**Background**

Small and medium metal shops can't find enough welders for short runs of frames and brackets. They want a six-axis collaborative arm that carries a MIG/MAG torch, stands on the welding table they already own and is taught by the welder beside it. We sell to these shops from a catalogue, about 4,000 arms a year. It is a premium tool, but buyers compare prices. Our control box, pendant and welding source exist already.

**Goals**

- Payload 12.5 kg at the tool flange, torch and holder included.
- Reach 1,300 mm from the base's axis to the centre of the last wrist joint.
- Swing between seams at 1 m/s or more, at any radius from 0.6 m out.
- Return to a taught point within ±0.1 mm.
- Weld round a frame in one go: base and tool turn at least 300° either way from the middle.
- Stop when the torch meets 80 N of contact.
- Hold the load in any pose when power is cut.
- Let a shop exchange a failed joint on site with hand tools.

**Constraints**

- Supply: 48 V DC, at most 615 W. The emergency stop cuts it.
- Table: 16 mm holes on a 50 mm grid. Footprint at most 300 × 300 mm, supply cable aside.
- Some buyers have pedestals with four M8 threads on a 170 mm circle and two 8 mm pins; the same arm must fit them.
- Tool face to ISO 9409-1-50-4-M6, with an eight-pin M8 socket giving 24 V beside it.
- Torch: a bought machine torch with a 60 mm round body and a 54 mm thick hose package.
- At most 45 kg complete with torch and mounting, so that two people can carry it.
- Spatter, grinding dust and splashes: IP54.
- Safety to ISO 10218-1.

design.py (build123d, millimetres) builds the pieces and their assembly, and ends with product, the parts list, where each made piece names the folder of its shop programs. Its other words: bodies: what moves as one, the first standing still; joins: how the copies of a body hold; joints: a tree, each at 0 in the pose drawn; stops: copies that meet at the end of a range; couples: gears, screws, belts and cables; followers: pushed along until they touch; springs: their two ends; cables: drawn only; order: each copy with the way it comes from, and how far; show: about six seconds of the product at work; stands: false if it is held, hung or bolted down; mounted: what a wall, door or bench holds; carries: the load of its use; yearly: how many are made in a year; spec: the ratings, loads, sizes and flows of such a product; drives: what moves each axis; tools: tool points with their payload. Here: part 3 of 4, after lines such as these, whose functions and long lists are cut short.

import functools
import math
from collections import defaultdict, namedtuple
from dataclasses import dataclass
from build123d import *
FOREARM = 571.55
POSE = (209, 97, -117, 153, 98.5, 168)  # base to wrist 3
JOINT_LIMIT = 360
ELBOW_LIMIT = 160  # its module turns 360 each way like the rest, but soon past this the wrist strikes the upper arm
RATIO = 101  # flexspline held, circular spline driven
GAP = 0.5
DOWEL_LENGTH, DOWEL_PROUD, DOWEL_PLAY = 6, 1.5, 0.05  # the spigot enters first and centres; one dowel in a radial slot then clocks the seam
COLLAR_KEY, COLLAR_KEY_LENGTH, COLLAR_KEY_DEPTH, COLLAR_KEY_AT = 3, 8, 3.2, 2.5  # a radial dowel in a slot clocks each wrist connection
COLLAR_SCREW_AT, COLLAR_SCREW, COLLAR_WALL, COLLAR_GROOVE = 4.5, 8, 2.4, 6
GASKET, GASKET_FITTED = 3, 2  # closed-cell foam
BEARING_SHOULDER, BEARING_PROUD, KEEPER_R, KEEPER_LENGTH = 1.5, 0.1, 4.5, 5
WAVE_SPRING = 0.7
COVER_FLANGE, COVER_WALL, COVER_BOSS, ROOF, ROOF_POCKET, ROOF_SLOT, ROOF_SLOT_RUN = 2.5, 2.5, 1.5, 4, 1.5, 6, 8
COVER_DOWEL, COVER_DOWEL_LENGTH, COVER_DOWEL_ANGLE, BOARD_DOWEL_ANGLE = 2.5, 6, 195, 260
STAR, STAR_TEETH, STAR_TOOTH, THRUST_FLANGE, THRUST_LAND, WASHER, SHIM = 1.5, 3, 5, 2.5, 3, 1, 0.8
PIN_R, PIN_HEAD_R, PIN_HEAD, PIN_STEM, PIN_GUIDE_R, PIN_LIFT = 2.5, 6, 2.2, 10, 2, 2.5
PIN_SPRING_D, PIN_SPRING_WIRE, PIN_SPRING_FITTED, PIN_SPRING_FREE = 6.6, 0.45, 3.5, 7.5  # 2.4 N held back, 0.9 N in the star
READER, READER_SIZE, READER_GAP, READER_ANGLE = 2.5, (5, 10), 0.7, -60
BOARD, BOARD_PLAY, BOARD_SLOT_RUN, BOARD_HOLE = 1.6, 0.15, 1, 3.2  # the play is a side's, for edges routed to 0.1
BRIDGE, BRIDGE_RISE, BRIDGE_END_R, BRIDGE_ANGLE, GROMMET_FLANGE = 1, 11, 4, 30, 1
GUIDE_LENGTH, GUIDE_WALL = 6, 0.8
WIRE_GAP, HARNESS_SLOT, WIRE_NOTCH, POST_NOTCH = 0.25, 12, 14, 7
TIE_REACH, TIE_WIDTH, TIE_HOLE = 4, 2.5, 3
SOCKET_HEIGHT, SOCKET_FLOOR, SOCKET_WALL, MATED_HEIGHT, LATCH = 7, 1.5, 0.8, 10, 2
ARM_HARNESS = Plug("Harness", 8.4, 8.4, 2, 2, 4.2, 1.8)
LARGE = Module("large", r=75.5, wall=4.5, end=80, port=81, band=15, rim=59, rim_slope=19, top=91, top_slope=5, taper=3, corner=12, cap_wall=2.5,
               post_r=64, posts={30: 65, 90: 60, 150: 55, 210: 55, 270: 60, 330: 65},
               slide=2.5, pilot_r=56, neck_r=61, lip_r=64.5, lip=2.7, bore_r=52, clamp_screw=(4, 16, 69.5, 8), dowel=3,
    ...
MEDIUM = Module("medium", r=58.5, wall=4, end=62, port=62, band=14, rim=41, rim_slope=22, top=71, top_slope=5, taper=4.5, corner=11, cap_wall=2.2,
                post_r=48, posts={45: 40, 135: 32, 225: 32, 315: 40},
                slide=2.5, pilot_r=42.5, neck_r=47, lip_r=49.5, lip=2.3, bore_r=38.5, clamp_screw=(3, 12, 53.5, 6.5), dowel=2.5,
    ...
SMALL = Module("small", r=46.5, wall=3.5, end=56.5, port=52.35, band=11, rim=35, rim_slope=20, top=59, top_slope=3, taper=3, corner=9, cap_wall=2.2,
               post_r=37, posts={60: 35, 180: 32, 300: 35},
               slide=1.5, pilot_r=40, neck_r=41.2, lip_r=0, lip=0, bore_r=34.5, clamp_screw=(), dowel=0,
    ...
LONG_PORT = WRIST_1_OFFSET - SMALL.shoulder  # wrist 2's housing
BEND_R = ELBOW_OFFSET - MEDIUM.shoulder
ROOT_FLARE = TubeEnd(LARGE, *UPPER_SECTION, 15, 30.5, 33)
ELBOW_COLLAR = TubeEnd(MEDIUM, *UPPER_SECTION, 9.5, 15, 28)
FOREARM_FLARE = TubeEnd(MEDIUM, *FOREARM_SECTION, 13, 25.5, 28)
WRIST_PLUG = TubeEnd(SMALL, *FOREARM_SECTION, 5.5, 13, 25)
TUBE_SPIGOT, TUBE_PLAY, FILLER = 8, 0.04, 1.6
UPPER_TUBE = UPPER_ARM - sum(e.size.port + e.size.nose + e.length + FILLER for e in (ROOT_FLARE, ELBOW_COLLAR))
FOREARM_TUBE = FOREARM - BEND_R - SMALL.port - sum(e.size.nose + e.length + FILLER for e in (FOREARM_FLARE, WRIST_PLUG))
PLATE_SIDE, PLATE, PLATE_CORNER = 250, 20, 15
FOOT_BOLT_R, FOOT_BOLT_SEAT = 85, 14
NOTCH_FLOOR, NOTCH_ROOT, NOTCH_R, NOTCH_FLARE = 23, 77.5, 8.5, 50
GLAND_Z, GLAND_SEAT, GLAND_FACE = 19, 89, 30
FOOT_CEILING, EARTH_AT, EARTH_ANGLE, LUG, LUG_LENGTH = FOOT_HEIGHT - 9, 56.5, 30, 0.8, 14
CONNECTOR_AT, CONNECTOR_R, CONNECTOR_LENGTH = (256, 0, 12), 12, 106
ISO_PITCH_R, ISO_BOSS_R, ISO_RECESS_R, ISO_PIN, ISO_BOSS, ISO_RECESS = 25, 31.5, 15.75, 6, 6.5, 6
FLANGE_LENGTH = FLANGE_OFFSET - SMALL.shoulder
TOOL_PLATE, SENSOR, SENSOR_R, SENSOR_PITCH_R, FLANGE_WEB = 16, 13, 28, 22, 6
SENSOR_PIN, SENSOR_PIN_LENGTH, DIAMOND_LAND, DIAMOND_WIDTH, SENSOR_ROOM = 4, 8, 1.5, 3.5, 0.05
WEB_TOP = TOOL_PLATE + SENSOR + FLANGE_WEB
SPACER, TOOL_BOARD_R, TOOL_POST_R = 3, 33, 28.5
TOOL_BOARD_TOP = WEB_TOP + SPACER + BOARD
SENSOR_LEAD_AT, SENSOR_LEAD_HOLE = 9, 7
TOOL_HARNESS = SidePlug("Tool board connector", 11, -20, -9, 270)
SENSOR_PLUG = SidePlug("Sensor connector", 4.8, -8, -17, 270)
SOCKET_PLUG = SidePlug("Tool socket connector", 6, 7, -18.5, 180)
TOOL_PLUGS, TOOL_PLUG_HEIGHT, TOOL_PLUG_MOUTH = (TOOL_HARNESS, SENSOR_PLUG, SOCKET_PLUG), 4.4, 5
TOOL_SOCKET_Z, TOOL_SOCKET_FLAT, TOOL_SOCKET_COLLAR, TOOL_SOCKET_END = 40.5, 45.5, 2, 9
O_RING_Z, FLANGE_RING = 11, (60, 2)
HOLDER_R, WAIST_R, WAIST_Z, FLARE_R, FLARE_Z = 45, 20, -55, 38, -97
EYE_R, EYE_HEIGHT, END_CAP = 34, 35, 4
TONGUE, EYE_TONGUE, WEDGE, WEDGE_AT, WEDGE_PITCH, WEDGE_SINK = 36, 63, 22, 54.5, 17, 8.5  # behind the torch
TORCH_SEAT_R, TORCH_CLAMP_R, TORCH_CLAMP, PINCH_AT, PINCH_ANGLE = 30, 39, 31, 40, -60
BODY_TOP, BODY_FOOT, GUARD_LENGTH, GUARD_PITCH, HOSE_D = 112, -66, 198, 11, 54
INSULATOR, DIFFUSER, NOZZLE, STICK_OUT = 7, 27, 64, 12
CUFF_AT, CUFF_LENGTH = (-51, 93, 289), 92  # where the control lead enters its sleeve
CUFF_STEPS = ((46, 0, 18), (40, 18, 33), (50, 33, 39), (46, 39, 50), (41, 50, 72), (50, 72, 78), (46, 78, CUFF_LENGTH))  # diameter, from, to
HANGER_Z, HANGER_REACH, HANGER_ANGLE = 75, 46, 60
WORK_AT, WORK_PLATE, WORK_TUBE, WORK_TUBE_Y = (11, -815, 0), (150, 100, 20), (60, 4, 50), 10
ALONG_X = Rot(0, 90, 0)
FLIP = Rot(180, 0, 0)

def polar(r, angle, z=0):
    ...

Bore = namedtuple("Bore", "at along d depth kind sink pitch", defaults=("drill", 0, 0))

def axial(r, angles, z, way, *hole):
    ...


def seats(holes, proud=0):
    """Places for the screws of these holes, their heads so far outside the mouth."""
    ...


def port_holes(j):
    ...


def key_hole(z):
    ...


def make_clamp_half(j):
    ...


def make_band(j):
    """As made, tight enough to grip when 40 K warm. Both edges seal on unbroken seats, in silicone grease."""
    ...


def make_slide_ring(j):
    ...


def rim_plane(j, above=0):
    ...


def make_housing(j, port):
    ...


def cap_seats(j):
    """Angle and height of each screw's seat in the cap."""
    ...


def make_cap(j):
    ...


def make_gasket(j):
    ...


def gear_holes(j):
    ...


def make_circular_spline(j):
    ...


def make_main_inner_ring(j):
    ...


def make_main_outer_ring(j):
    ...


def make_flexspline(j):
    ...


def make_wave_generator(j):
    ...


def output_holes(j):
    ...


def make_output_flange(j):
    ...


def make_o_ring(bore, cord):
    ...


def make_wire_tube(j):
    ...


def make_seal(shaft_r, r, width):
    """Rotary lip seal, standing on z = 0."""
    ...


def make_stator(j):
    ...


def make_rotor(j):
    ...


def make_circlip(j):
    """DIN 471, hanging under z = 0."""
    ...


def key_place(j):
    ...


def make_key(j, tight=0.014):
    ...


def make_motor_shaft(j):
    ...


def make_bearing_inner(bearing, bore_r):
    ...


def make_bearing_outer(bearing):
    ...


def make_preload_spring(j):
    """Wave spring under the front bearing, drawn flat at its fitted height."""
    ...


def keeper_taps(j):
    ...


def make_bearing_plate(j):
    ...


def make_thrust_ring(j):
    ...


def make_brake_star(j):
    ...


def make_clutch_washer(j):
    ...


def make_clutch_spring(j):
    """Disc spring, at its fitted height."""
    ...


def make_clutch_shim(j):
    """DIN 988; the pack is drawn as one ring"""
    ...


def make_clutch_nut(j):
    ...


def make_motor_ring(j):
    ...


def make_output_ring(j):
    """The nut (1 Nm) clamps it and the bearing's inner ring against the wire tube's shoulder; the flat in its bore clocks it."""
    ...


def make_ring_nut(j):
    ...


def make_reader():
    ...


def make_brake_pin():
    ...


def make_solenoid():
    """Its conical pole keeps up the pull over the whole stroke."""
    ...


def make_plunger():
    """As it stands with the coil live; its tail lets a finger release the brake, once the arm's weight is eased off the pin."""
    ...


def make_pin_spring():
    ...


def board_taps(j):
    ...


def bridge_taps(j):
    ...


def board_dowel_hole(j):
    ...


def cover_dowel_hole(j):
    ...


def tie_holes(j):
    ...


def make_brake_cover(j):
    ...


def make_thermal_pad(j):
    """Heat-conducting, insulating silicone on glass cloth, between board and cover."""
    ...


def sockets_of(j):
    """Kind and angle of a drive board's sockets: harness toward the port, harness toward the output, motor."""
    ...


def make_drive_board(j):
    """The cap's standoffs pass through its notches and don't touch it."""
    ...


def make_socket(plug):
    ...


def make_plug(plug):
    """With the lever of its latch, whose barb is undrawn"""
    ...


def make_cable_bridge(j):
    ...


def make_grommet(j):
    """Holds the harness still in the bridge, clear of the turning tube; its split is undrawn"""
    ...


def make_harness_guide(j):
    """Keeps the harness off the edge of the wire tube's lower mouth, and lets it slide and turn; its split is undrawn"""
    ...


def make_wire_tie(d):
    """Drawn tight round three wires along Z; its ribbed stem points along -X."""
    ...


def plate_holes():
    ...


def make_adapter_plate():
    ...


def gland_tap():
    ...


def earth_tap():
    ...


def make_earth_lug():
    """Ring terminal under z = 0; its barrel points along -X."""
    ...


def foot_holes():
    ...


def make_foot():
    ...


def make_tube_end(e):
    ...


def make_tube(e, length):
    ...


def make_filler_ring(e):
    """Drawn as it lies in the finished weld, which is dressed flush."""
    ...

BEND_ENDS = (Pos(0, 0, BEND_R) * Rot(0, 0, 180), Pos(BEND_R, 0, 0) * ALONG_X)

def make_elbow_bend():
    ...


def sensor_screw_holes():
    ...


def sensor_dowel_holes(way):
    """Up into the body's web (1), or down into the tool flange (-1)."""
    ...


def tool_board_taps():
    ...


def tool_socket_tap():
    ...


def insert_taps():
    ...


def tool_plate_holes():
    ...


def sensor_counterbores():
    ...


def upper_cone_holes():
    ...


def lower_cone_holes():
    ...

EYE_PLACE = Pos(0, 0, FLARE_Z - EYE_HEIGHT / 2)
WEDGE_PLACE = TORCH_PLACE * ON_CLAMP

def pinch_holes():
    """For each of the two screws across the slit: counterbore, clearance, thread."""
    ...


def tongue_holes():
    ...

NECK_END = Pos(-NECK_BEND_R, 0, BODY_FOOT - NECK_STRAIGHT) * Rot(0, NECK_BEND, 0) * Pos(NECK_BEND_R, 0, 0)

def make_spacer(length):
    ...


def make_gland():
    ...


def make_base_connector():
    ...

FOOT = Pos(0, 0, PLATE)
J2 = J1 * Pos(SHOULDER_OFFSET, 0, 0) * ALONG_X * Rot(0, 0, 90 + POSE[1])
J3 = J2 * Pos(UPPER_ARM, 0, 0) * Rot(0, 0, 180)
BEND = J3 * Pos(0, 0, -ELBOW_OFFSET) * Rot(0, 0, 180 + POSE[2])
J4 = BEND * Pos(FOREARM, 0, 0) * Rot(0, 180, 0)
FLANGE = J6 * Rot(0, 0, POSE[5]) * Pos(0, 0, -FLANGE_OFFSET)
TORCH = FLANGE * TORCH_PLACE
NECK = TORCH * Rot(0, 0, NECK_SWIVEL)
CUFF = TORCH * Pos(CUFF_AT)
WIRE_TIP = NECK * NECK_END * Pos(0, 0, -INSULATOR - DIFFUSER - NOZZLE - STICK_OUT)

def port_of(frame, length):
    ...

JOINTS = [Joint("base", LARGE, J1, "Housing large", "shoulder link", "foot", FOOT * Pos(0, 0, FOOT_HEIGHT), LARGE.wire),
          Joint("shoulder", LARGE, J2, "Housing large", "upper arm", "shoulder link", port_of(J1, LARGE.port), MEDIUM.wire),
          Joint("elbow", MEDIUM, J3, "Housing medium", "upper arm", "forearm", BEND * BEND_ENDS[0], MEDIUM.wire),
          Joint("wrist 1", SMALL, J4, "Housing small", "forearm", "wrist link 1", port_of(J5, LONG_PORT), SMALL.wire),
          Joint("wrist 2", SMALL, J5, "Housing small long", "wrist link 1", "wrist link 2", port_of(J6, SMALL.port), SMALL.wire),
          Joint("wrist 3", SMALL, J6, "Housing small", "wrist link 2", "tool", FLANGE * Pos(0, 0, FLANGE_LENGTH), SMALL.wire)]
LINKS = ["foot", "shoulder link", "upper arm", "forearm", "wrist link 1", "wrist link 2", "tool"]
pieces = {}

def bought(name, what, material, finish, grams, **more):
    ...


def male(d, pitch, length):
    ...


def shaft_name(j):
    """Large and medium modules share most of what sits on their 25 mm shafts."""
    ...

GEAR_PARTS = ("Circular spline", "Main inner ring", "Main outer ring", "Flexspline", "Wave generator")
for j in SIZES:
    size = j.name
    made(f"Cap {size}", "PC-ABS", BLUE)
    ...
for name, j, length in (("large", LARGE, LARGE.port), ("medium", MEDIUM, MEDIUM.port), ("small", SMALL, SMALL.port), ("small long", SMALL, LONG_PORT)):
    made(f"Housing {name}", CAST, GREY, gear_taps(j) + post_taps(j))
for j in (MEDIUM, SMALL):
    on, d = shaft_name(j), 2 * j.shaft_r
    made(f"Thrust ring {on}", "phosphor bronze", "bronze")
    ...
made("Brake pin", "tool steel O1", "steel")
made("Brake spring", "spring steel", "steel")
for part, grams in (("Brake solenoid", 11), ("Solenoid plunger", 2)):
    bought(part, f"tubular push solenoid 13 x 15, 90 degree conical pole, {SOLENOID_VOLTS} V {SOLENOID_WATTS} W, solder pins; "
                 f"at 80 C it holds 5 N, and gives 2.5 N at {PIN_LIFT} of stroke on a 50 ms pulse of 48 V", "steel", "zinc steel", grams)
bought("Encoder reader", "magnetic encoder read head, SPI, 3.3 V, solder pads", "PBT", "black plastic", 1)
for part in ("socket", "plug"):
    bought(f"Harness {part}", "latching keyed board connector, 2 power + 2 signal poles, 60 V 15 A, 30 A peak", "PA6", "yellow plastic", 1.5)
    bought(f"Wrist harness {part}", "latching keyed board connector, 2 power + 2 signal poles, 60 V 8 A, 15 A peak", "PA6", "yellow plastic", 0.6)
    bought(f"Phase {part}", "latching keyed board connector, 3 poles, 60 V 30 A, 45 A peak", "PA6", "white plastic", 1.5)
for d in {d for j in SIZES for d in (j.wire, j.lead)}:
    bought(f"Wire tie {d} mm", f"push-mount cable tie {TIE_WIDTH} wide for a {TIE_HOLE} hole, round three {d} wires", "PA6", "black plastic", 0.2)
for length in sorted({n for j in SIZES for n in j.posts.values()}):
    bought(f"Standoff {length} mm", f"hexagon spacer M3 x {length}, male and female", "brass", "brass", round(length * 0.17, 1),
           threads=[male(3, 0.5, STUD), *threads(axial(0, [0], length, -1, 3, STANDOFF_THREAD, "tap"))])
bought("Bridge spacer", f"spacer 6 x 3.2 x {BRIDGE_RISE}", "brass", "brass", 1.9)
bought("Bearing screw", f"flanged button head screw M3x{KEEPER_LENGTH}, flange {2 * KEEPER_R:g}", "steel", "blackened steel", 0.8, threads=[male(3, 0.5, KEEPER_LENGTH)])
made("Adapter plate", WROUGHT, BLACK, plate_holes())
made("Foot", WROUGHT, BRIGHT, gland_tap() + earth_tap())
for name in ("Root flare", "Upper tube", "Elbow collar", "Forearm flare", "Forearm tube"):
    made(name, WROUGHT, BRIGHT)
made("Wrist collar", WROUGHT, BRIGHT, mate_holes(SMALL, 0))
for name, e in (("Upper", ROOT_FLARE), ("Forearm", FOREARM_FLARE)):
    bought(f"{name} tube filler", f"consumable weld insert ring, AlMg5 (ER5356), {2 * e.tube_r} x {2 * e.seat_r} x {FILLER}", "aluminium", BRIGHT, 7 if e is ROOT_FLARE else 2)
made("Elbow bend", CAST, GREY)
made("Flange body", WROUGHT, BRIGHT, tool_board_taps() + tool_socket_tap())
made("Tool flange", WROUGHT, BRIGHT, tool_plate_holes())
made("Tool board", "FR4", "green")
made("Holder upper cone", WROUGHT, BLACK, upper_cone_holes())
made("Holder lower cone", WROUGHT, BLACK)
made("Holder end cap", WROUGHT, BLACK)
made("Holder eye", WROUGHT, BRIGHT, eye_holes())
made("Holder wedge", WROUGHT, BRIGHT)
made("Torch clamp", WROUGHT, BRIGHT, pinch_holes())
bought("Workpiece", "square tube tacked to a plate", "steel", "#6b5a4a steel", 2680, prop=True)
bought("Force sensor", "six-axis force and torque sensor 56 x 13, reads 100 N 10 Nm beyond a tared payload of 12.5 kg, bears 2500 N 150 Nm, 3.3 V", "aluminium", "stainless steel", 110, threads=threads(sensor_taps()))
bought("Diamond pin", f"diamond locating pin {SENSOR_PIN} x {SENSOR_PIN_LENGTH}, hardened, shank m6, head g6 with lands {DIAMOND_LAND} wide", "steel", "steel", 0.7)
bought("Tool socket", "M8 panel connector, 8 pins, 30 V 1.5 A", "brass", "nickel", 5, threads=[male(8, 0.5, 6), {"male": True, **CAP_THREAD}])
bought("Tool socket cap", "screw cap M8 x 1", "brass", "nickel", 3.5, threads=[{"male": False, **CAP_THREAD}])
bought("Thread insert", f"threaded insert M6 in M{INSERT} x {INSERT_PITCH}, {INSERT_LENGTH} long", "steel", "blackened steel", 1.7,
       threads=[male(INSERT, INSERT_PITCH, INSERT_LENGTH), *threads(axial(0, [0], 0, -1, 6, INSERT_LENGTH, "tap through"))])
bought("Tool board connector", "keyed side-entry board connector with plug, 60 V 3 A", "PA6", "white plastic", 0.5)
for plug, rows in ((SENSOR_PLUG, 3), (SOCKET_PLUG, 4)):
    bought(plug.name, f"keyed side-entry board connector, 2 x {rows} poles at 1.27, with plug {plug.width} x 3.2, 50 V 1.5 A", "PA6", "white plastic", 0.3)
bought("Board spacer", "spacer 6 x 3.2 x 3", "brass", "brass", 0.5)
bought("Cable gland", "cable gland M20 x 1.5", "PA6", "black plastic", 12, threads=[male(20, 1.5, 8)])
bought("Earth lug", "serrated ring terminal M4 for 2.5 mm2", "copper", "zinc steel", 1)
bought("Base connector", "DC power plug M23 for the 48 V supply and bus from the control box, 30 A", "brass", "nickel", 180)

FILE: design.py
for part, material, finish, grams in (("Torch body", "PA6-GF30", "black plastic", 900), ("Hose guard", "rubber", "black rubber", 450),
                                      ("Neck sleeve", "brass", "brass", 90), ("Torch neck", "stainless steel", "stainless steel", 300),
                                      ("Neck insulator", "PTFE", "#efe6c8 plastic", 12), ("Gas diffuser", "brass", "brass", 190),
                                      ("Gas nozzle", "copper", "copper", 110)):
    bought(part, "MIG/MAG machine torch with 22 degree neck and hose package", material, finish, grams)
bought("Cap screw", "self-sealing button head screw M3x8 with locking patch", "stainless steel", "stainless steel", 0.6, threads=[male(3, 0.5, 8)])
pieces["Flange O-ring"] = {"bought": "ORING {}x{}".format(*FLANGE_RING)}
pieces["Collar screw"] = {"bought": f"ISO4762 M3x{COLLAR_SCREW}"}
pieces["Sensor screw"] = {"bought": "ISO10642 M4x12"}

# ================================================================ copies, joins and order of assembly
places, bodies = defaultdict(list), {link: [] for link in LINKS}
joins, joints, couples, drives, followers, springs, stops = [], [], [], [], [], [], []


def put(piece, body, *where):
    """Adds copies of a piece to a body, and gives their names."""
    names = [f"{piece}-{len(places[piece]) + k + 1}" for k in range(len(where))]
    places[piece] += where
    bodies.setdefault(body, []).extend(names)
    return names


def latest(piece):
    """The name of the copy that was added last, in a list."""
    return [f"{piece}-{len(places[piece])}"]


def screws(d, length, body, frame, holes, proud=0):
    pieces[f"Screw M{d}x{length}"] = {"bought": f"ISO4762 M{d}x{length}"}
    return put(f"Screw M{d}x{length}", body, *[frame * seat for seat in seats(holes, proud)])


def dowels(d, length, body, frame, holes, host, sunk=None):
    """Pressed to the bottom of their holes, or sunk so far into through holes."""
    pieces[f"Dowel {d}x{length}"] = {"bought": f"ISO2338 {d}x{length}"}
    names = put(f"Dowel {d}x{length}", body, *[frame * seat for seat in seats(holes, -(sunk or holes[0].depth))])
    join(names, host, "press")
    return names


def join(copies, host, kind):
    joins.extend([copy, host[0], kind] for copy in copies)


def at(frame, *point):
    return [round(v, 3) for v in (frame * Pos(*point)).position]


def way(frame, *direction):
    return [round(v, 6) for v in ((frame * Pos(*direction)).position - frame.position).normalized()]


def step(copies, frame, travel, *direction):
    """They come along the frame's Z, from below if travel is negative, or from the direction given."""
    return {"put": copies, "from": way(frame, *(direction or (0, 0, travel))), "travel": abs(travel)}


def group(name, first, *steps):
    return {"group": name, "steps": [{"put": first}, *steps]}


def output_frame(joint):
    return joint.mate * Pos(0, 0, joint.size.shoulder)


def clock_port(j, body, port, host):
    """The step that presses the dowel in beside a clamped connection's spigot."""
    return [step(dowels(j.dowel, DOWEL_LENGTH, body, port, port_holes(j), host), port, 20)] if j.lip else []


def clock_plug(j, body, frame, z, host):
    """The step that presses the key dowel into the wrist plug whose seam is at z."""
    return [] if j.lip else [step(dowels(COLLAR_KEY, COLLAR_KEY_LENGTH, body, frame, key_hole(z), host), frame, 20, 1, 0, 0)]


def connectors(joint, part):
    """The sockets or the plugs on a drive board."""
    j = joint.size
    return [put(f"{plug.name} {part}", joint.case, joint.frame * Rot(0, 0, a) * Pos(j.socket_at, 0, j.board_top))[0] for plug, a in sockets_of(j)]


def fit_motor(joint):
    """Shaft, rotor, bearings, plate and clutch are built on the bench, where no press fit goes through the balls, and slide in as one."""
    name, j, f, case = joint.name, joint.size, joint.frame, joint.case
    size, on, turning, housing = j.name, shaft_name(j), f"{name} rotor", latest(joint.housing)
    level = lambda z: f * Pos(0, 0, z)
    seal, preload = put(f"Motor seal {on}", case, level(j.seal_z - j.seal)), put(f"Preload spring {size}", case, level(j.front_z - WAVE_SPRING))
    front, rear = (put(f"Bearing inner ring {size}", turning, level(z)) + put(f"Bearing outer ring {size}", case, level(z)) for z in (j.front_z, j.rear_z))
    stator, rotor, shaft = put(f"Stator {size}", case, f), put(f"Rotor {size}", turning, f), put(f"Motor shaft {size}", turning, f)
    plate, keepers = put(f"Bearing plate {size}", case, f), put("Bearing screw", case, *[f * seat for seat in seats(keeper_taps(j), BEARING_PROUD)])
    thrust, motor_ring = put(f"Thrust ring {on}", turning, level(j.star_z)), put(f"Motor encoder ring {on}", turning, level(j.motor_ring_z))
    clutch = [put(f"Brake star {on}", f"{name} brake star", level(j.star_z)), put(f"Clutch washer {on}", turning, level(j.washer_z)),
              put(f"Clutch spring {size}", turning, level(j.washer_z + WASHER)), put(f"Clutch shim {on}", turning, level(j.shim_z)),
              put(f"Clutch nut {size}", turning, f)]
    join(seal, housing, "press")
    join(stator, housing, "glue")
    join(rotor + motor_ring, shaft, "glue")
    join(front[:1] + rear[:1] + thrust, shaft, "press")
    return [step(seal, f, -60), step(preload, f, 140), step(stator, f, 140),
            group(f"{name} shaft", shaft, step(rotor, f, -100), step(front, f, -70),
                  group(f"{name} rear bearing", plate, step(rear, f, -30), step(keepers, f, -20)), step([f"@{name} rear bearing"], f, 50),
                  *[step(part, f, 30) for part in (thrust, *clutch, motor_ring)]),
            step([f"@{name} shaft"], f, 190)]


def fit_cover(joint):
    """The brake pin and its spring, and the cover over them; the cap's standoffs clamp cover and bearing plate to the housing."""
    name, j, f, case = joint.name, joint.size, joint.frame, joint.case
    spring = put("Brake spring", case, f * Pos(-j.pin_at, 0, j.pin_z - PIN_SPRING_FITTED))
    pin, cover = put("Brake pin", f"{name} brake pin", f * Pos(-j.pin_at, 0, j.pin_z)), put(f"Brake cover {j.name}", case, f)
    pinning = [step(dowels(COVER_DOWEL, COVER_DOWEL_LENGTH, case, f, hole, cover, sunk), f, travel)
               for hole, sunk, travel in ((cover_dowel_hole(j), COVER_FLANGE, -20), (board_dowel_hole(j), ROOF, 20))]
    ties = [put(f"Wire tie {d} mm", case, f * Rot(0, 0, a) * Pos(j.wire_at, 0, j.tie_z))[0] for d, a in ((joint.wire, 0), (j.lead, j.motor_angle))]
    posts = [put(f"Standoff {length} mm", case, f * Rot(0, 0, a) * Pos(j.post_r, 0, j.post_z))[0] for a, length in j.posts.items()]
    join(ties, cover, "press")
    return [step(spring, f, 90), step(pin, f, 90),
            group(f"{name} cover", cover, *pinning, *[step([tie], f, 20, *-hole.along) for tie, hole in zip(ties, tie_holes(j))]),
            step([f"@{name} cover"], f, 90), step(posts, f, 90)]

def fit_gear(joint):
    """A mandrel through the cover's bore backs the shaft while the wave generator is pressed on."""
    name, j, f, case, driven = joint.name, joint.size, joint.frame, joint.case, joint.driven
    size, on, turning, out = j.name, shaft_name(j), f"{name} rotor", output_frame(joint)
    gear = [put(f"{part} {size}", *where)[0] for part, where in zip(GEAR_PARTS, ((driven, out), (driven, out), (case, f), (case, f), (turning, f)))]
    key, circlip = put(f"Key {on}", turning, f * key_place(j)), put(f"Circlip {on}", turning, f * Pos(0, 0, j.cam_foot))
    flange, tube = put(f"Output flange {size}", driven, out), put(f"Wire tube {size}", driven, out)
    output_seal, slide_ring = put(f"Output seal {on}", driven, out * Pos(0, 0, j.gear_z) * FLIP), put(f"Slide ring {size}", case, f)
    land_ring = put(f"Land O-ring {size}", case, f * Pos(0, 0, j.land_z + j.groove / 2))
    spline_ring = put(f"Spline O-ring {size}", driven, out * Pos(0, 0, j.gear_z - j.groove / 2))
    join(key + gear[-1:], latest(f"Motor shaft {size}"), "press")
    join(output_seal, flange, "press")
    join(tube, flange, "glue")
    join(slide_ring, latest(joint.housing), "press")
    return [{"put": key, "path": [[5 * v for v in way(f, 1, 0, 0)], [50 * v for v in way(f, 0, 0, -1)]]}, step(land_ring, f, -60), step(gear, f, -70),
            {"put": circlip, "in_place": "opened"}, step(screws(j.screw, j.gear_screw, case, f, gear_holes(j)), f, -70),
            group(f"{name} output", flange, step(output_seal + spline_ring, f, 20), step(tube, f, 30)), step([f"@{name} output"], f, -160),
            step(screws(j.screw, j.output_screw, driven, out, output_holes(j)), f, -40), step(slide_ring, f, -30), *clock_plug(j, driven, out, j.seam_z, flange)]


def fit_drive(joint):
    """The wire tube's bearing, the board on its pad, and the output's code ring, whose two opposed read heads cancel what run-out is left."""
    name, j, f, case, driven = joint.name, joint.size, joint.frame, joint.case, joint.driven
    size, on, out = j.name, shaft_name(j), output_frame(joint)
    bearing = [put(f"Tube bearing {ring} ring {on}", body, f * Pos(0, 0, j.tube_bearing_z))[0] for ring, body in (("inner", driven), ("outer", case))]
    pad, board = put(f"Thermal pad {size}", case, f * Pos(0, 0, j.roof_z)), put(f"Drive board {size}", case, f * Pos(0, 0, j.board_z))
    heads = ((0, j.board_z - READER), (0, j.board_top), (180, j.board_top))
    readers = put("Encoder reader", case, *[f * Rot(0, 0, READER_ANGLE + a) * Pos(j.reader_at, 0, z) for a, z in heads])
    sockets, coil_frame = connectors(joint, "socket"), f * Pos(-j.pin_at, 0, j.board_top)
    solenoid, plunger = put("Brake solenoid", case, coil_frame), put("Solenoid plunger", f"{name} brake", coil_frame)
    join(bearing[:1], latest(f"Wire tube {size}"), "press")
    join(readers + sockets + solenoid, board, "solder")
    return [step(bearing, f, 90), step(pad, f, 90),
            group(f"{name} drive", board, step(readers[:1], f, -20), step(readers[1:] + sockets, f, 20), step(solenoid + plunger, f, 30)),
            step([f"@{name} drive"], f, 90), step(screws(3, 6, case, f, board_taps(j), j.board_top - j.roof_z), f, 90),
            *[step(put(f"{part} {on}", driven, out * Pos(0, 0, z)), f, 90) for part, z in (("Output encoder ring", j.ring_z), ("Encoder nut", j.ring_nut_z))]]


def fit_leads(joint):
    """Each finished lead goes in, plug first, through the port or up the wire tube while that seam is still open. With the joint in the middle of its range
    it is then held at grommet and tie, its slack loop between them. To change a joint, unplug it and free these: the lead slides back as the seam is drawn apart."""
    j, f, case = joint.size, joint.frame, joint.case
    spacers = put("Bridge spacer", case, *[f * seat for seat in seats(bridge_taps(j), j.board_top - j.roof_z)])
    bridge = put(f"Cable bridge {shaft_name(j)}", case, f * Rot(0, 0, BRIDGE_ANGLE) * Pos(0, 0, j.bridge_z))
    guide = put(f"Harness guide {shaft_name(j)}", joint.driven, output_frame(joint) * Pos(0, 0, j.tube_foot))
    join(guide, latest(f"Wire tube {j.name}"), "press")
    return [step(spacers, f, 90), step(bridge, f, 90), step(screws(3, 18, case, f, bridge_taps(j), j.bridge_z + BRIDGE - j.roof_z), f, 90),
            step(connectors(joint, "plug"), f, 90), step(guide, f, -20),
            step(put(f"Lead grommet {j.name}", case, f * Rot(0, 0, -j.motor_angle) * Pos(0, 0, j.bridge_z)), f, 90)]


def add_motions(joint):
    """The axis of the module that was placed last, with its rotor, clutch and brake."""
    name, j, f, case, driven = joint.name, joint.size, joint.frame, joint.case, joint.driven
    size, on, pin_frame = j.name, shaft_name(j), f * Pos(-j.pin_at, 0, j.pin_z)
    rotor_body, pin_body, plunger_body = (f"{name} {part}" for part in ("rotor", "brake pin", "brake"))
    parent, child = sorted((case, driven), key=LINKS.index)
    hinge = {"type": "hinge", "at": at(f, 0, 0, j.land_z - 10), "axis": way(f, 0, 0, 1)}
    # The range is the module's own, except at the elbow, where the wrist would strike the upper arm: the welding program must keep the arm off the table and otherwise off itself
    limit, posed = ELBOW_LIMIT if j is MEDIUM else JOINT_LIMIT, POSE[JOINTS.index(joint)]
    joints.append({"name": name, "on": parent, "moves": child, **hinge, "range": [-limit - posed, limit - posed]})
    joints.append({"name": rotor_body, "on": case, "moves": rotor_body, **hinge})
    # The star turns on its shaft only when the pin stops it with the motor running
    joints.append({"name": f"{name} brake slip", "on": rotor_body, "moves": f"{name} brake star", **hinge, "at": at(f, 0, 0, j.star_z),
                   "holds_by": latest(f"Clutch washer {on}") + latest(f"Brake star {on}")})
    for body in (plunger_body, pin_body):
        joints.append({"name": body, "type": "slide", "on": case, "moves": body, "at": at(pin_frame, 0, 0, 0), "axis": way(f, 0, 0, 1), "range": [0, PIN_LIFT]})
    stops.extend({"joint": plunger_body, "at": end, "between": latest("Solenoid plunger") + latest("Brake solenoid")} for end in (0, PIN_LIFT))
    followers.append({"joint": pin_body, "between": latest("Brake pin") + latest("Solenoid plunger"), "toward": 1})
    springs.append({"copy": latest("Brake spring")[0], "from": [case, at(pin_frame, 0, 0, -PIN_SPRING_FITTED)], "to": [pin_body, at(pin_frame, 0, 0, 0)]})
    couples.append({"follows": rotor_body, "drive": name, "ratio": RATIO if case == parent else -RATIO,
                    "between": latest(f"Wave generator {size}") + latest(f"Circular spline {size}"), "unit": True})
    drives.append({"joint": name, "by": latest(f"Stator {size}") + latest(f"Rotor {size}"), "rated": j.rated, "peak": j.peak, "speed": j.speed, "brake": True})


def module(joint):
    """Places all that one housing holds, and gives the group in which it is built."""
    housing = put(joint.housing, joint.case, joint.frame)
    steps = clock_port(joint.size, joint.case, port_of(joint.frame, joint.size.port), housing)
    steps += [*fit_motor(joint), *fit_cover(joint), *fit_gear(joint), *fit_drive(joint), *fit_leads(joint)]
    add_motions(joint)
    return group(f"{joint.name} module", housing, *steps)


def fasten(j, port, body):
    """Closes a connection with the split clamp or the ring of screws, and stretches the band over it."""
    if j.lip:
        d, length, x, seat = j.clamp_screw
        sides = [port * Pos(0, 0, j.nose) * Rot(0, 0, a) for a in (0, 180)]
        steps = [step(put(f"Clamp half {j.name}", body, side), side, 100, 0, 1, 0) for side in sides]
        steps += [step(screws(d, length, body, side, [Bore(Vector(x, seat, 0), Vector(0, -1, 0), d, length)]), side, 80, 0, 1, 0) for side in sides]
    else:
        steps = [step(put("Collar screw", body, port * seat), port * seat, 14) for seat in seats(port_holes(j))]
    # The closed band is parked on the neighbouring piece beforehand and slid home last
    return [*steps, {"put": put(f"Seam band {j.name}", body, port), "in_place": "opened"}]


def arm_tube(name, body, length, *ends):
    """A tube with its two laser-welded ends; each end is its name, its sizes and the port that it meets.
    Both seams are turned after welding and then slotted or drilled in one fixture, which sets the link's length and makes its axes parallel."""
    seams = [port * Pos(0, 0, e.size.nose) for _, e, port in ends]
    tube, welding, pinning = put(name, body, seams[0] * Pos(0, 0, ends[0][1].length + FILLER)), [], []
    for (piece, e, _), seam in zip(ends, seams):
        end, filler = put(piece, body, seam), put(f"{name} filler", body, seam * Pos(0, 0, e.length))
        join(end + filler, tube, "weld")
        join(filler, end, "weld")
        welding += [group(piece.lower(), end, step(filler, seam, 20)), step([f"@{piece.lower()}"], seam, -30)]
        pinning += clock_plug(e.size, body, seam, 0, end)
    return group(name.lower(), tube, *welding, *pinning)


def close_cap(joint):
    j, f = joint.size, joint.frame
    gasket = put(f"Cap gasket {j.name}", joint.case, f * rim_plane(j).location * Pos(GASKET_FITTED / 2 * math.tan(math.radians(j.rim_slope)), 0, 0))
    return [step(gasket, f, 100), step(put(f"Cap {j.name}", joint.case, f), f, 100),
            step(put("Cap screw", joint.case, *[f * Pos(polar(j.post_r, a, z)) for a, z in cap_seats(j)]), f, 30)]


def build_foot():
    floor = Location()
    plate = put("Adapter plate", "foot", floor)
    return [{"put": plate}, step(dowels(8, 16, "foot", floor, [h for h in plate_holes() if h.kind == "ream"], plate), floor, 30),
            group("earthed foot", put("Foot", "foot", FOOT), step(put("Earth lug", "foot", EARTH), floor, -90), step(screws(4, 6, "foot", FOOT, earth_tap(), LUG), floor, -90)),
            step(["@earthed foot"], floor, 30), *clock_port(LARGE, "foot", JOINTS[0].mate, latest("Foot")),
            step(screws(8, 30, "foot", FOOT, foot_holes()[:4], FOOT_BOLT_SEAT - NOTCH_FLOOR), floor, 120),
            step(put("Cable gland", "foot", FOOT * seats(gland_tap())[0]), floor, 50, 1, 0, 0),
            step(put("Base connector", "foot", Pos(CONNECTOR_AT) * ALONG_X), floor, 50)]


def sensor_pins(side, host):
    """The round dowel and, opposite it, the diamond pin, whose lands face along the pitch circle so that both still take torque."""
    first, second = sensor_dowel_holes(side)
    bottom = Plane(second.at + second.along * second.depth, x_dir=second.at - first.at, z_dir=-second.along)
    diamond = put("Diamond pin", "tool", FLANGE * bottom.location)
    join(diamond, host, "press")
    return dowels(SENSOR_PIN, SENSOR_PIN_LENGTH, "tool", FLANGE, [first], host) + diamond


def build_tool_flange():
    f = FLANGE
    body, plate, board = put("Flange body", "tool", f), put("Tool flange", "tool", f), put("Tool board", "tool", f * Pos(0, 0, WEB_TOP + SPACER))
    headers = [put(plug.name, "tool", f * Pos(plug.x, plug.y, TOOL_BOARD_TOP) * Rot(0, 0, plug.heading))[0] for plug in TOOL_PLUGS]
    join(headers, board, "solder")
    return group("flange", body, step(sensor_pins(1, body), f, -40),
                 group("sensor", plate, step(sensor_pins(-1, plate), f, 20),
                       step(put("Thread insert", "tool", *[f * seat for seat in seats(insert_taps())]), f, -20),
                       {"put": put("Flange O-ring", "tool", f * Pos(0, 0, O_RING_Z)), "in_place": "opened"},
                       step(put("Force sensor", "tool", f), f, 20), step(screws(4, 12, "tool", f, sensor_counterbores(), 5 - SENSOR), f, 30)),
                 step(["@sensor"], f, -40), step(put("Sensor screw", "tool", *[f * seat for seat in seats(sensor_screw_holes())]), f, 50),
                 *[step(put(part, "tool", f * seats(tool_socket_tap())[0]), f, 20, 1, 0, 0) for part in ("Tool socket", "Tool socket cap")],
                 step(put("Board spacer", "tool", *[f * Pos(h.at) for h in tool_board_taps()]), f, 40),
                 group("tool electronics", board, step(headers, f, 20)), step(["@tool electronics"], f, 40),
                 step(screws(3, 10, "tool", f, tool_board_taps(), SPACER + BOARD), f, 40))


def build_torch():
    f, tip = FLANGE, NECK * NECK_END
    upper, lower = put("Holder upper cone", "tool", f), put("Holder lower cone", "tool", f)
    reamed = lambda holes: [h for h in holes if h.kind == "ream"]
    sunk = lambda holes: [h for h in holes if h.kind == "flat"]
    cap_z = FLARE_Z - EYE_HEIGHT - END_CAP
    clamp, body = put("Torch clamp", "tool", TORCH), put("Torch body", "tool", TORCH)
    neck = put("Neck sleeve", "tool", NECK) + put("Torch neck", "tool", NECK)
    neck += [put(part, "tool", tip)[0] for part in ("Neck insulator", "Gas diffuser", "Gas nozzle")]
    join(clamp, body, "clamp")
    return [step(dowels(ISO_PIN, 12, "tool", f, reamed(tool_plate_holes())[:1], ["Tool flange-1"]), f, -20), step(upper, f, -30),
            step(screws(6, 20, "tool", f, sunk(upper_cone_holes()), WAIST_Z + 11), f, -80),
            step(dowels(4, 10, "tool", f, reamed(upper_cone_holes()), upper), f, -20), step(lower, f, -20),
            step(dowels(4, 10, "tool", f, reamed(lower_cone_holes()), lower), f, -50), step(put("Holder eye", "tool", f * EYE_PLACE), f, -50),
            step(put("Holder end cap", "tool", f * Pos(0, 0, cap_z)), f, -20), step(screws(10, 100, "tool", f, axial(0, [0], cap_z, 1, 10, 100)), f, -110),
            step(put("Holder wedge", "tool", f * WEDGE_PLACE), TORCH, -30), step(clamp, TORCH, -30),
            step(screws(8, 50, "tool", TORCH, sunk(tongue_holes()), -WEDGE_SINK), TORCH, -70), step(body + put("Hose guard", "tool", TORCH), TORCH, 100),
            step(screws(5, 16, "tool", TORCH, sunk(pinch_holes()), -16), TORCH, 40, *polar(1, PINCH_ANGLE - 90)), step(neck, TORCH, -20)]


EARTH = FOOT * Rot(0, 0, EARTH_ANGLE) * Pos(EARTH_AT, 0, FOOT_CEILING)
ROOT_PORT, ELBOW_PORT, BEND_PORT, WRIST_PORT = port_of(J2, LARGE.port), port_of(J3, MEDIUM.port), BEND * BEND_ENDS[1], port_of(J4, SMALL.port)
base, shoulder, elbow, wrist_1, wrist_2, wrist_3 = JOINTS
order = [*build_foot(),
         module(base), step(["@base module"], base.mate, 40), *fasten(LARGE, base.mate, base.driven),
         module(shoulder), step(["@shoulder module"], shoulder.mate, 40), *fasten(LARGE, shoulder.mate, shoulder.driven),
         arm_tube("Upper tube", "upper arm", UPPER_TUBE, ("Root flare", ROOT_FLARE, ROOT_PORT), ("Elbow collar", ELBOW_COLLAR, ELBOW_PORT)),
         step(["@upper tube"], ROOT_PORT, 40), *fasten(LARGE, ROOT_PORT, "upper arm"),
         module(elbow), step(["@elbow module"], ELBOW_PORT, -40), *fasten(MEDIUM, ELBOW_PORT, "upper arm"),
         group("bend", put("Elbow bend", "forearm", BEND), *[s for end in BEND_ENDS for s in clock_port(MEDIUM, "forearm", BEND * end, latest("Elbow bend"))]),
         step(["@bend"], elbow.mate, -40), *fasten(MEDIUM, elbow.mate, "forearm"),
         arm_tube("Forearm tube", "forearm", FOREARM_TUBE, ("Forearm flare", FOREARM_FLARE, BEND_PORT), ("Wrist collar", WRIST_PLUG, WRIST_PORT)),
         step(["@forearm tube"], BEND_PORT, 40), *fasten(MEDIUM, BEND_PORT, "forearm"),
         module(wrist_1), step(["@wrist 1 module"], WRIST_PORT, -40), *fasten(SMALL, WRIST_PORT, "forearm"),
         module(wrist_2), step(["@wrist 2 module"], wrist_1.mate, -40), *fasten(SMALL, wrist_1.mate, wrist_1.driven),
         module(wrist_3), step(["@wrist 3 module"], wrist_2.mate, -40), *fasten(SMALL, wrist_2.mate, wrist_2.driven),
         build_tool_flange(), step(["@flange"], wrist_3.mate, -40), *fasten(SMALL, wrist_3.mate, "tool"),
         *[s for joint in JOINTS for s in close_cap(joint)], *build_torch(),
         step(put("Workpiece", "foot", Pos(WORK_AT)), FOOT, 30)]


# ================================================================ wires
# A run is a list of (body, plane, bunched): three wires pass square through each plane, side by side along its X or bunched.
# They are fine-stranded robot wire, and nothing clamps them from a joint's grommet to the tie or plug in the next link. They are laid with the joint
# in the middle of its range; a whole turn either way twists all that length, and draws under 1 mm from the 50 mm or more of the slack loop.
FOOT_LOOP_R, FOOT_LOOP_Z, FOREARM_BOW, TWIST_STEPS = 20, 45, 28, 8
TOOL_WIRE_Z, TOOL_LOOP_R, TOOL_LOOP_Z = TOOL_BOARD_TOP + TOOL_PLUG_HEIGHT / 2, 11, FLANGE_LENGTH - 3


def run(body, frame, *rows, bunched=False):
    """Rows of x, z, dx, dz in the frame's XZ plane."""
    return [(body, Plane(frame * Plane((x, 0, z), (0, 1, 0), (dx, 0, dz)).location), bunched) for x, z, dx, dz in rows]


def coil(body, frame, *rows):
    """Rows of x, y, z and the heading about the frame's Z."""
    return [row for x, y, z, heading in rows for row in run(body, frame * Pos(x, y) * Rot(0, 0, heading), (0, z, 1, 0), bunched=True)]


def back(rows):
    return [(body, -plane, bunched) for body, plane, bunched in rows[::-1]]


def bend_radius(d):
    return 3 * d + 0.6


def bunch_radius(d):
    return (d + WIRE_GAP) / math.sqrt(3)


def slack_loop(body, frame, r):
    """Down the frame's Z into its XY plane, and three quarters round there, to leave toward +Y."""
    return run(body, frame, (0, r, 0, -1), bunched=True) + coil(body, frame, (r, 0, 0, 0), (2 * r, -r, 0, 270), (r, -2 * r, 0, 180), (0, -r, 0, 90))


def arch(j, d, to, rise=0):
    """From a plug on the board up, over, and down at the radius to, where it ends higher by rise."""
    top, r = j.board_top + MATED_HEIGHT + rise, math.copysign(bend_radius(d), to - j.socket_at)
    straight = [(j.socket_at, top - rise, 0, 1)] if rise else []
    return [*straight, (j.socket_at, top, 0, 1), (j.socket_at + r, top + abs(r), r, 0), (to - r, top + abs(r), r, 0), (to, top, 0, -1)]


def to_port(joint):
    j, r = joint.size, bend_radius(joint.wire)
    return run(joint.case, joint.frame, *arch(j, joint.wire, j.wire_at), (j.wire_at, r, 0, -1), (j.wire_at + r, 0, 1, 0))


def from_port(joint):
    """Out of the wire tube that opens into this joint's port, round the slack loop, and up to its board."""
    j, r = joint.size, bend_radius(joint.wire) + bunch_radius(joint.wire)
    loop = port_of(joint.frame, j.port + j.shoulder + j.tube_foot - r) * Rot(0, 0, 90)
    rising = run(joint.case, joint.frame, *arch(j, joint.wire, j.wire_at), (j.wire_at, j.tie_z - TIE_WIDTH / 2, 0, -1))
    return slack_loop(joint.case, loop, r) + back(rising + run(joint.case, joint.frame, (j.wire_at + GAP, j.sleeve_z, 0, -1), bunched=True))


def lay(rows, d, finishes, twist=0):
    """One cable for each of the finishes, three at most. The bunched length shares the twist evenly, to the nearest angle at which its end lies flat."""
    sides, free = [rows[0][1].x_dir], [0]
    for (_, before, was_bunched), (_, last, bunched) in zip(rows, rows[1:]):
        mitre = (before.z_dir + last.z_dir).normalized()
        sides.append(sides[-1] - mitre * 2 * sides[-1].dot(mitre))
        free.append(free[-1] + (last.origin - before.origin).length * (was_bunched or bunched))
    twist += (math.degrees(math.atan2(-sides[-1].dot(last.y_dir), sides[-1].dot(last.x_dir))) - twist + 90) % 180 - 90

    def through(n):
        for (body, plane, bunched), side, length in zip(rows, sides, free):
            place = polar(bunch_radius(d), 90 - 120 * n) if bunched else Vector(n * (d + WIRE_GAP), 0)
            point = Plane(plane.origin, side, plane.z_dir).from_local_coords(place.rotate(Axis.Z, twist * length / (free[-1] or 1)))
            yield [body, [round(v, 3) for v in point], [round(v, 6) for v in plane.z_dir]]

    return [{"d": d, "finish": finish, "through": list(through(n))} for n, finish in zip((-1, 0, 1), finishes)]


def through_joint(joint, onward):
    """From its board through the grommet, down the wire tube and onward, twisted as far as the joint stands from the middle of its range."""
    j, f = joint.size, joint.frame * Rot(0, 0, -joint.size.motor_angle)
    rows = run(joint.case, f, *arch(j, j.tube_wire, 0, BRIDGE_RISE + BRIDGE + GROMMET_FLANGE / 2 - MATED_HEIGHT), (0, j.tube_top, 0, -1))
    for share in ((k + 1) / TWIST_STEPS for k in range(TWIST_STEPS)):
        rows += run(joint.case if share < 0.5 else joint.driven, f, (0, j.tube_top + share * (j.tube_foot + GUIDE_LENGTH - j.tube_top), 0, -1), bunched=True)
    posed = POSE[JOINTS.index(joint)] * (LINKS.index(joint.case) - LINKS.index(joint.driven))
    return lay(rows + onward, j.tube_wire, HARNESS, posed)


def phase_leads(joint):
    """They leave the cover below the brake star, and rise outside it."""
    j = joint.size
    rows = [*arch(j, j.lead, j.wire_at), (j.wire_at, j.tie_z - 3, 0, -1), (j.lead_at, j.rear_z - 1, 0, -1), (j.lead_at, j.stack_z + j.stack + j.coil, 0, -1)]
    return lay(run(joint.case, joint.frame * Rot(0, 0, j.motor_angle), *rows), j.lead, ("blue rubber", "green rubber", "yellow rubber"))


def lead(d, finish, body, frame, *rows):
    return {"d": d, "finish": finish, "through": [[body, at(frame, *point), way(frame, *direction)] for point, direction in rows]}


def mouth(plug):
    """Where a lead enters its plug on the tool board, and its direction there."""
    return Vector(plug.x, plug.y, TOOL_WIRE_Z) - polar(TOOL_PLUG_MOUTH, plug.heading), polar(1, plug.heading)


def service_loop():
    """Coiled over the tool board: 95 mm of lead, which is plugged in with the flange held 50 mm off its seam."""
    r, wide, z, plug = bend_radius(SMALL.wire) + bunch_radius(SMALL.wire), TOOL_LOOP_R, TOOL_LOOP_Z, TOOL_HARNESS
    return [*run("tool", FLANGE, (0, TOOL_WIRE_Z + r, 0, -1), bunched=True),
            *coil("tool", FLANGE, (r, 0, TOOL_WIRE_Z, 0), (r + wide, wide, z, 90), (r, 2 * wide, z, 180), (plug.x + wide, 2 * wide, z, 180), (plug.x, wide, z, 270)),
            *run("tool", FLANGE * Pos(mouth(plug)[0]) * Rot(0, 0, plug.heading), (0, 0, 1, 0))]


HARNESS = ("red rubber", "white rubber", "black rubber")  # +48 V, twisted RS-485 pair, 0 V
in_foot = [*slack_loop("foot", FOOT * Pos(0, 0, FOOT_LOOP_Z) * Rot(0, 0, -90), FOOT_LOOP_R),
           *run("foot", FOOT, (35, GLAND_Z, 1, 0), bunched=True), *run("foot", FOOT, (GLAND_SEAT - 8, GLAND_Z, 1, 0))]
in_bend = run("forearm", BEND, (0, BEND_R - 5, 0, -1), (BEND_R + FOREARM_BOW, -FOREARM_BOW, 1, 0), (FOREARM / 2, FOREARM_BOW, 1, 0), bunched=True)
cables = [lead(12, "black rubber", "foot", Location(), (CONNECTOR_AT, (-1, 0, 0)), ((GLAND_SEAT + 40, 0, PLATE + GLAND_Z), (-1, 0, 0)),
               ((GLAND_SEAT - 8, 0, PLATE + GLAND_Z), (-1, 0, 0))),
          *lay(run("foot", FOOT, (GLAND_SEAT - 8, GLAND_Z + 3.5, -1, 0), (50, GLAND_Z + 6, -1, 0))
               + run("foot", EARTH, (-LUG_LENGTH - 20, -22, 0, 1), (-LUG_LENGTH, -LUG / 2, 1, 0)), LARGE.wire, ["#9acd32 rubber"]),  # earth
          *through_joint(base, in_foot),
          *through_joint(shoulder, from_port(base)),
          *lay(to_port(shoulder) + back(to_port(elbow)), MEDIUM.wire, HARNESS),
          *through_joint(elbow, in_bend + back(to_port(wrist_1))),
          *through_joint(wrist_1, from_port(wrist_2)),
          *through_joint(wrist_2, from_port(wrist_3)),
          *through_joint(wrist_3, service_loop()),
          *[cable for joint in JOINTS for cable in phase_leads(joint)],
          lead(1.5, "grey rubber", "tool", FLANGE, ((0, SENSOR_LEAD_AT, TOOL_PLATE + SENSOR), (0, 0, 1)), ((0, SENSOR_LEAD_AT, TOOL_BOARD_TOP), (0, 0, 1)),
               ((-5, SENSOR_LEAD_AT, TOOL_BOARD_TOP + 5), (-1, 0, 0)), ((-10, SENSOR_LEAD_AT - 5, TOOL_BOARD_TOP + 5), (0, -1, 0)), mouth(SENSOR_PLUG)),
          lead(3, "grey rubber", "tool", FLANGE, ((TOOL_SOCKET_FLAT - 6, 0, TOOL_SOCKET_Z), (-1, 0, 0)), ((26, SOCKET_PLUG.y / 2, TOOL_BOARD_TOP + 5), (-0.5, -1, 0)),
               mouth(SOCKET_PLUG)),
          lead(1, "copper", "tool", WIRE_TIP, ((0, 0, STICK_OUT + 10), (0, 0, -1)), ((0, 0, 0), (0, 0, -1))),  # the welding wire
          lead(HOSE_D, "#3a3a3a rubber", "tool", TORCH, ((0, 0, BODY_TOP + GUARD_LENGTH), (0, 0, 1)), ((-10, 0, BODY_TOP + GUARD_LENGTH + 160), (-0.15, 0, 1))),
          lead(22, "black rubber", "tool", TORCH, ((-25, 31, 50), (-0.3, 0.5, 1)), (CUFF_AT, (0, 0.12, 1))),
          *[lead(d, "#3a3a3a rubber", "tool", CUFF, ((0, 0, low), (0, 0, 1)), ((0, 0, high), (0, 0, 1))) for d, low, high in CUFF_STEPS],
          lead(4, "zinc steel", "tool", CUFF * Rot(0, 0, HANGER_ANGLE), ((0, 0, HANGER_Z), (1, 0, 0)), ((HANGER_REACH - 13, 0, HANGER_Z), (1, 0, 0)),
               ((HANGER_REACH, 0, HANGER_Z + 13), (0, 0, 1)), ((HANGER_REACH, 0, HANGER_Z + 50), (0, 0, 1))),  # the rope by which the cuff hangs
          lead(36, "#3a3a3a rubber", "tool", CUFF, ((0, 0, CUFF_LENGTH), (0, 0, 1)), ((0, 14, CUFF_LENGTH + 110), (0, 0.15, 1)))]

# ================================================================ the job: fillet welds along two sides of the tube, then the brakes close
WELDING = [((14.8, -11, 1, 0.4, 27.5, 14.9), 0.9, False),  # approach
           ((13.8, -11.1, -3, -4.2, 28.3, 14.9), 0.3, False),
           ((12.2, -15.1, 0.4, -5.7, 29.7, 14.7), 1.1, True),  # right seam
           ((13.8, -14.9, 6.7, 1.6, 28.5, 14.6), 0.3, False),
           ((-11.4, -38, 49.8, 32.7, -1.4, 6.1), 0.9, False),  # round the corner
           ((-10.7, -34.4, 39.5, 26.4, -0.9, 4.3), 0.3, False),
           ((-12.6, -34, 38.8, 26.2, 0.7, 4.3), 1.1, True),  # front seam
           ((-13.3, -38.8, 52.4, 34.6, 0.1, 6.3), 0.3, False),
           ((0, 0, 0, 0, 0, 0), 1, False)]
show = [{"move": {joint.name: angle for joint, angle in zip(JOINTS, angles)}, "seconds": seconds, "steady": arc_on} for angles, seconds, arc_on in WELDING]
show.append({"move": {f"{joint.name} brake": PIN_LIFT for joint in JOINTS}, "seconds": 0.2})

if __name__ == "__main__":
    def copies(piece, shape):
        return [place * shape for place in places[piece]]

    assembly = Compound(children=[
        *copies("Adapter plate", make_adapter_plate()),  # Adapter plate
        *copies("Foot", make_foot()),  # Foot
        *copies("Earth lug", make_earth_lug()),  # Earth lug
        *copies("Cable gland", make_gland()),  # Cable gland
        *copies("Base connector", make_base_connector()),  # Base connector
        *copies("Housing large", make_housing(LARGE, LARGE.port)),  # Housing large
        *copies("Housing medium", make_housing(MEDIUM, MEDIUM.port)),  # Housing medium
        *copies("Housing small", make_housing(SMALL, SMALL.port)),  # Housing small
        *copies("Housing small long", make_housing(SMALL, LONG_PORT)),  # Housing small long
        *copies("Root flare", make_tube_end(ROOT_FLARE)),  # Root flare
        *copies("Upper tube", make_tube(ROOT_FLARE, UPPER_TUBE)),  # Upper tube
        *copies("Upper tube filler", make_filler_ring(ROOT_FLARE)),  # Upper tube filler
        *copies("Elbow collar", make_tube_end(ELBOW_COLLAR)),  # Elbow collar
        *copies("Elbow bend", make_elbow_bend()),  # Elbow bend
        *copies("Forearm flare", make_tube_end(FOREARM_FLARE)),  # Forearm flare
        *copies("Forearm tube", make_tube(FOREARM_FLARE, FOREARM_TUBE)),  # Forearm tube
        *copies("Forearm tube filler", make_filler_ring(FOREARM_FLARE)),  # Forearm tube filler
        *copies("Wrist collar", make_tube_end(WRIST_PLUG)),  # Wrist collar
        *copies("Clamp half large", make_clamp_half(LARGE)),  # Clamp half large
        *copies("Clamp half medium", make_clamp_half(MEDIUM)),  # Clamp half medium
        *copies("Cap large", make_cap(LARGE)),  # Cap large
        *copies("Cap medium", make_cap(MEDIUM)),  # Cap medium
        *copies("Cap small", make_cap(SMALL)),  # Cap small
        *copies("Cap gasket large", make_gasket(LARGE)),  # Cap gasket large
        *copies("Cap gasket medium", make_gasket(MEDIUM)),  # Cap gasket medium
        *copies("Cap gasket small", make_gasket(SMALL)),  # Cap gasket small
        *copies("Seam band large", make_band(LARGE)),  # Seam band large
        *copies("Seam band medium", make_band(MEDIUM)),  # Seam band medium
        *copies("Seam band small", make_band(SMALL)),  # Seam band small
        *copies("Slide ring large", make_slide_ring(LARGE)),  # Slide ring large
        *copies("Slide ring medium", make_slide_ring(MEDIUM)),  # Slide ring medium
        *copies("Slide ring small", make_slide_ring(SMALL)),  # Slide ring small
        *copies("Output flange large", make_output_flange(LARGE)),  # Output flange large
        *copies("Output flange medium", make_output_flange(MEDIUM)),  # Output flange medium
        *copies("Output flange small", make_output_flange(SMALL)),  # Output flange small
        *copies("Wire tube large", make_wire_tube(LARGE)),  # Wire tube large
        *copies("Wire tube medium", make_wire_tube(MEDIUM)),  # Wire tube medium
        *copies("Wire tube small", make_wire_tube(SMALL)),  # Wire tube small
        *copies("Circular spline large", make_circular_spline(LARGE)),  # Circular spline large
        *copies("Circular spline medium", make_circular_spline(MEDIUM)),  # Circular spline medium
        *copies("Circular spline small", make_circular_spline(SMALL)),  # Circular spline small
        *copies("Main inner ring large", make_main_inner_ring(LARGE)),  # Main inner ring large
        *copies("Main inner ring medium", make_main_inner_ring(MEDIUM)),  # Main inner ring medium
        *copies("Main inner ring small", make_main_inner_ring(SMALL)),  # Main inner ring small
        *copies("Main outer ring large", make_main_outer_ring(LARGE)),  # Main outer ring large
        *copies("Main outer ring medium", make_main_outer_ring(MEDIUM)),  # Main outer ring medium
        *copies("Main outer ring small", make_main_outer_ring(SMALL)),  # Main outer ring small
        *copies("Flexspline large", make_flexspline(LARGE)),  # Flexspline large
        *copies("Flexspline medium", make_flexspline(MEDIUM)),  # Flexspline medium
        *copies("Flexspline small", make_flexspline(SMALL)),  # Flexspline small
        *copies("Wave generator large", make_wave_generator(LARGE)),  # Wave generator large
        *copies("Wave generator medium", make_wave_generator(MEDIUM)),  # Wave generator medium
        *copies("Wave generator small", make_wave_generator(SMALL)),  # Wave generator small
        *copies("Stator large", make_stator(LARGE)),  # Stator large
        *copies("Stator medium", make_stator(MEDIUM)),  # Stator medium
        *copies("Stator small", make_stator(SMALL)),  # Stator small
        *copies("Rotor large", make_rotor(LARGE)),  # Rotor large
        *copies("Rotor medium", make_rotor(MEDIUM)),  # Rotor medium
        *copies("Rotor small", make_rotor(SMALL)),  # Rotor small
        *copies("Motor shaft large", make_motor_shaft(LARGE)),  # Motor shaft large
        *copies("Motor shaft medium", make_motor_shaft(MEDIUM)),  # Motor shaft medium
        *copies("Motor shaft small", make_motor_shaft(SMALL)),  # Motor shaft small
        *copies("Bearing inner ring large", make_bearing_inner(LARGE.bearing, LARGE.shaft_r)),  # Bearing inner ring large
        *copies("Bearing inner ring medium", make_bearing_inner(MEDIUM.bearing, MEDIUM.shaft_r)),  # Bearing inner ring medium
        *copies("Bearing inner ring small", make_bearing_inner(SMALL.bearing, SMALL.shaft_r)),  # Bearing inner ring small
        *copies("Bearing outer ring large", make_bearing_outer(LARGE.bearing)),  # Bearing outer ring large
        *copies("Bearing outer ring medium", make_bearing_outer(MEDIUM.bearing)),  # Bearing outer ring medium
        *copies("Bearing outer ring small", make_bearing_outer(SMALL.bearing)),  # Bearing outer ring small
        *copies("Preload spring large", make_preload_spring(LARGE)),  # Preload spring large
        *copies("Preload spring medium", make_preload_spring(MEDIUM)),  # Preload spring medium
        *copies("Preload spring small", make_preload_spring(SMALL)),  # Preload spring small
        *copies("Bearing plate large", make_bearing_plate(LARGE)),  # Bearing plate large
        *copies("Bearing plate medium", make_bearing_plate(MEDIUM)),  # Bearing plate medium
        *copies("Bearing plate small", make_bearing_plate(SMALL)),  # Bearing plate small
        *copies("Brake cover large", make_brake_cover(LARGE)),  # Brake cover large
        *copies("Brake cover medium", make_brake_cover(MEDIUM)),  # Brake cover medium
        *copies("Brake cover small", make_brake_cover(SMALL)),  # Brake cover small

        *copies("Thermal pad large", make_thermal_pad(LARGE)),  # Thermal pad large
        *copies("Thermal pad medium", make_thermal_pad(MEDIUM)),  # Thermal pad medium
        *copies("Thermal pad small", make_thermal_pad(SMALL)),  # Thermal pad small
        *copies("Land O-ring large", make_o_ring(LARGE.land_ring, LARGE.cord)),  # Land O-ring large
        *copies("Land O-ring medium", make_o_ring(MEDIUM.land_ring, MEDIUM.cord)),  # Land O-ring medium
        *copies("Land O-ring small", make_o_ring(SMALL.land_ring, SMALL.cord)),  # Land O-ring small
        *copies("Spline O-ring large", make_o_ring(LARGE.spline_ring, LARGE.cord)),  # Spline O-ring large
        *copies("Spline O-ring medium", make_o_ring(MEDIUM.spline_ring, MEDIUM.cord)),  # Spline O-ring medium
        *copies("Spline O-ring small", make_o_ring(SMALL.spline_ring, SMALL.cord)),  # Spline O-ring small
        *copies("Harness guide arm", make_harness_guide(MEDIUM)),  # Harness guide arm
        *copies("Harness guide wrist", make_harness_guide(SMALL)),  # Harness guide wrist
        *copies("Lead grommet large", make_grommet(LARGE)),  # Lead grommet large
        *copies("Lead grommet medium", make_grommet(MEDIUM)),  # Lead grommet medium
        *copies("Lead grommet small", make_grommet(SMALL)),  # Lead grommet small
        *copies("Drive board large", make_drive_board(LARGE)),  # Drive board large
        *copies("Drive board medium", make_drive_board(MEDIUM)),  # Drive board medium
        *copies("Drive board small", make_drive_board(SMALL)),  # Drive board small
        *copies("Motor seal arm", make_seal(MEDIUM.shaft_r, MEDIUM.seal_r, MEDIUM.seal)),  # Motor seal arm
        *copies("Motor seal wrist", make_seal(SMALL.shaft_r, SMALL.seal_r, SMALL.seal)),  # Motor seal wrist
        *copies("Output seal arm", make_seal(MEDIUM.shaft_r - 0.5, MEDIUM.output_seal_r, MEDIUM.seal)),  # Output seal arm
        *copies("Output seal wrist", make_seal(SMALL.shaft_r - 0.5, SMALL.output_seal_r, SMALL.seal)),  # Output seal wrist
        *copies("Key arm", make_key(MEDIUM)),  # Key arm
        *copies("Key wrist", make_key(SMALL)),  # Key wrist
        *copies("Circlip arm", make_circlip(MEDIUM)),  # Circlip arm
        *copies("Circlip wrist", make_circlip(SMALL)),  # Circlip wrist
        *copies("Thrust ring arm", make_thrust_ring(MEDIUM)),  # Thrust ring arm
        *copies("Thrust ring wrist", make_thrust_ring(SMALL)),  # Thrust ring wrist
        *copies("Brake star arm", make_brake_star(MEDIUM)),  # Brake star arm
        *copies("Brake star wrist", make_brake_star(SMALL)),  # Brake star wrist
        *copies("Clutch washer arm", make_clutch_washer(MEDIUM)),  # Clutch washer arm
        *copies("Clutch washer wrist", make_clutch_washer(SMALL)),  # Clutch washer wrist
        *copies("Clutch spring large", make_clutch_spring(LARGE)),  # Clutch spring large
        *copies("Clutch spring medium", make_clutch_spring(MEDIUM)),  # Clutch spring medium
        *copies("Clutch spring small", make_clutch_spring(SMALL)),  # Clutch spring small
        *copies("Clutch shim arm", make_clutch_shim(MEDIUM)),  # Clutch shim arm
        *copies("Clutch shim wrist", make_clutch_shim(SMALL)),  # Clutch shim wrist
        *copies("Clutch nut large", make_clutch_nut(LARGE)),  # Clutch nut large
        *copies("Clutch nut medium", make_clutch_nut(MEDIUM)),  # Clutch nut medium
        *copies("Clutch nut small", make_clutch_nut(SMALL)),  # Clutch nut small
        *copies("Motor encoder ring arm", make_motor_ring(MEDIUM)),  # Motor encoder ring arm
        *copies("Motor encoder ring wrist", make_motor_ring(SMALL)),  # Motor encoder ring wrist
        *copies("Output encoder ring arm", make_output_ring(MEDIUM)),  # Output encoder ring arm
        *copies("Output encoder ring wrist", make_output_ring(SMALL)),  # Output encoder ring wrist
        *copies("Encoder nut arm", make_ring_nut(MEDIUM)),  # Encoder nut arm
        *copies("Encoder nut wrist", make_ring_nut(SMALL)),  # Encoder nut wrist
        *copies("Tube bearing inner ring arm", make_bearing_inner(MEDIUM.tube_bearing, MEDIUM.tube_seat_r)),  # Tube bearing inner ring arm
        *copies("Tube bearing inner ring wrist", make_bearing_inner(SMALL.tube_bearing, SMALL.tube_seat_r)),  # Tube bearing inner ring wrist
        *copies("Tube bearing outer ring arm", make_bearing_outer(MEDIUM.tube_bearing)),  # Tube bearing outer ring arm
        *copies("Tube bearing outer ring wrist", make_bearing_outer(SMALL.tube_bearing)),  # Tube bearing outer ring wrist
        *copies("Cable bridge arm", make_cable_bridge(MEDIUM)),  # Cable bridge arm
        *copies("Cable bridge wrist", make_cable_bridge(SMALL)),  # Cable bridge wrist
        *copies("Bridge spacer", make_spacer(BRIDGE_RISE)),  # Bridge spacer
        *copies("Wire tie 1.6 mm", make_wire_tie(1.6)),  # Wire tie 1.6 mm
        *copies("Wire tie 2 mm", make_wire_tie(2)),  # Wire tie 2 mm
        *copies("Wire tie 2.4 mm", make_wire_tie(2.4)),  # Wire tie 2.4 mm
        *copies("Wire tie 3 mm", make_wire_tie(3)),  # Wire tie 3 mm
        *copies("Brake pin", make_brake_pin()),  # Brake pin
        *copies("Brake spring", make_pin_spring()),  # Brake spring
        *copies("Brake solenoid", make_solenoid()),  # Brake solenoid
        *copies("Solenoid plunger", make_plunger()),  # Solenoid plunger
        *copies("Encoder reader", make_reader()),  # Encoder reader
        *copies("Harness socket", make_socket(ARM_HARNESS)),  # Harness socket
        *copies("Harness plug", make_plug(ARM_HARNESS)),  # Harness plug
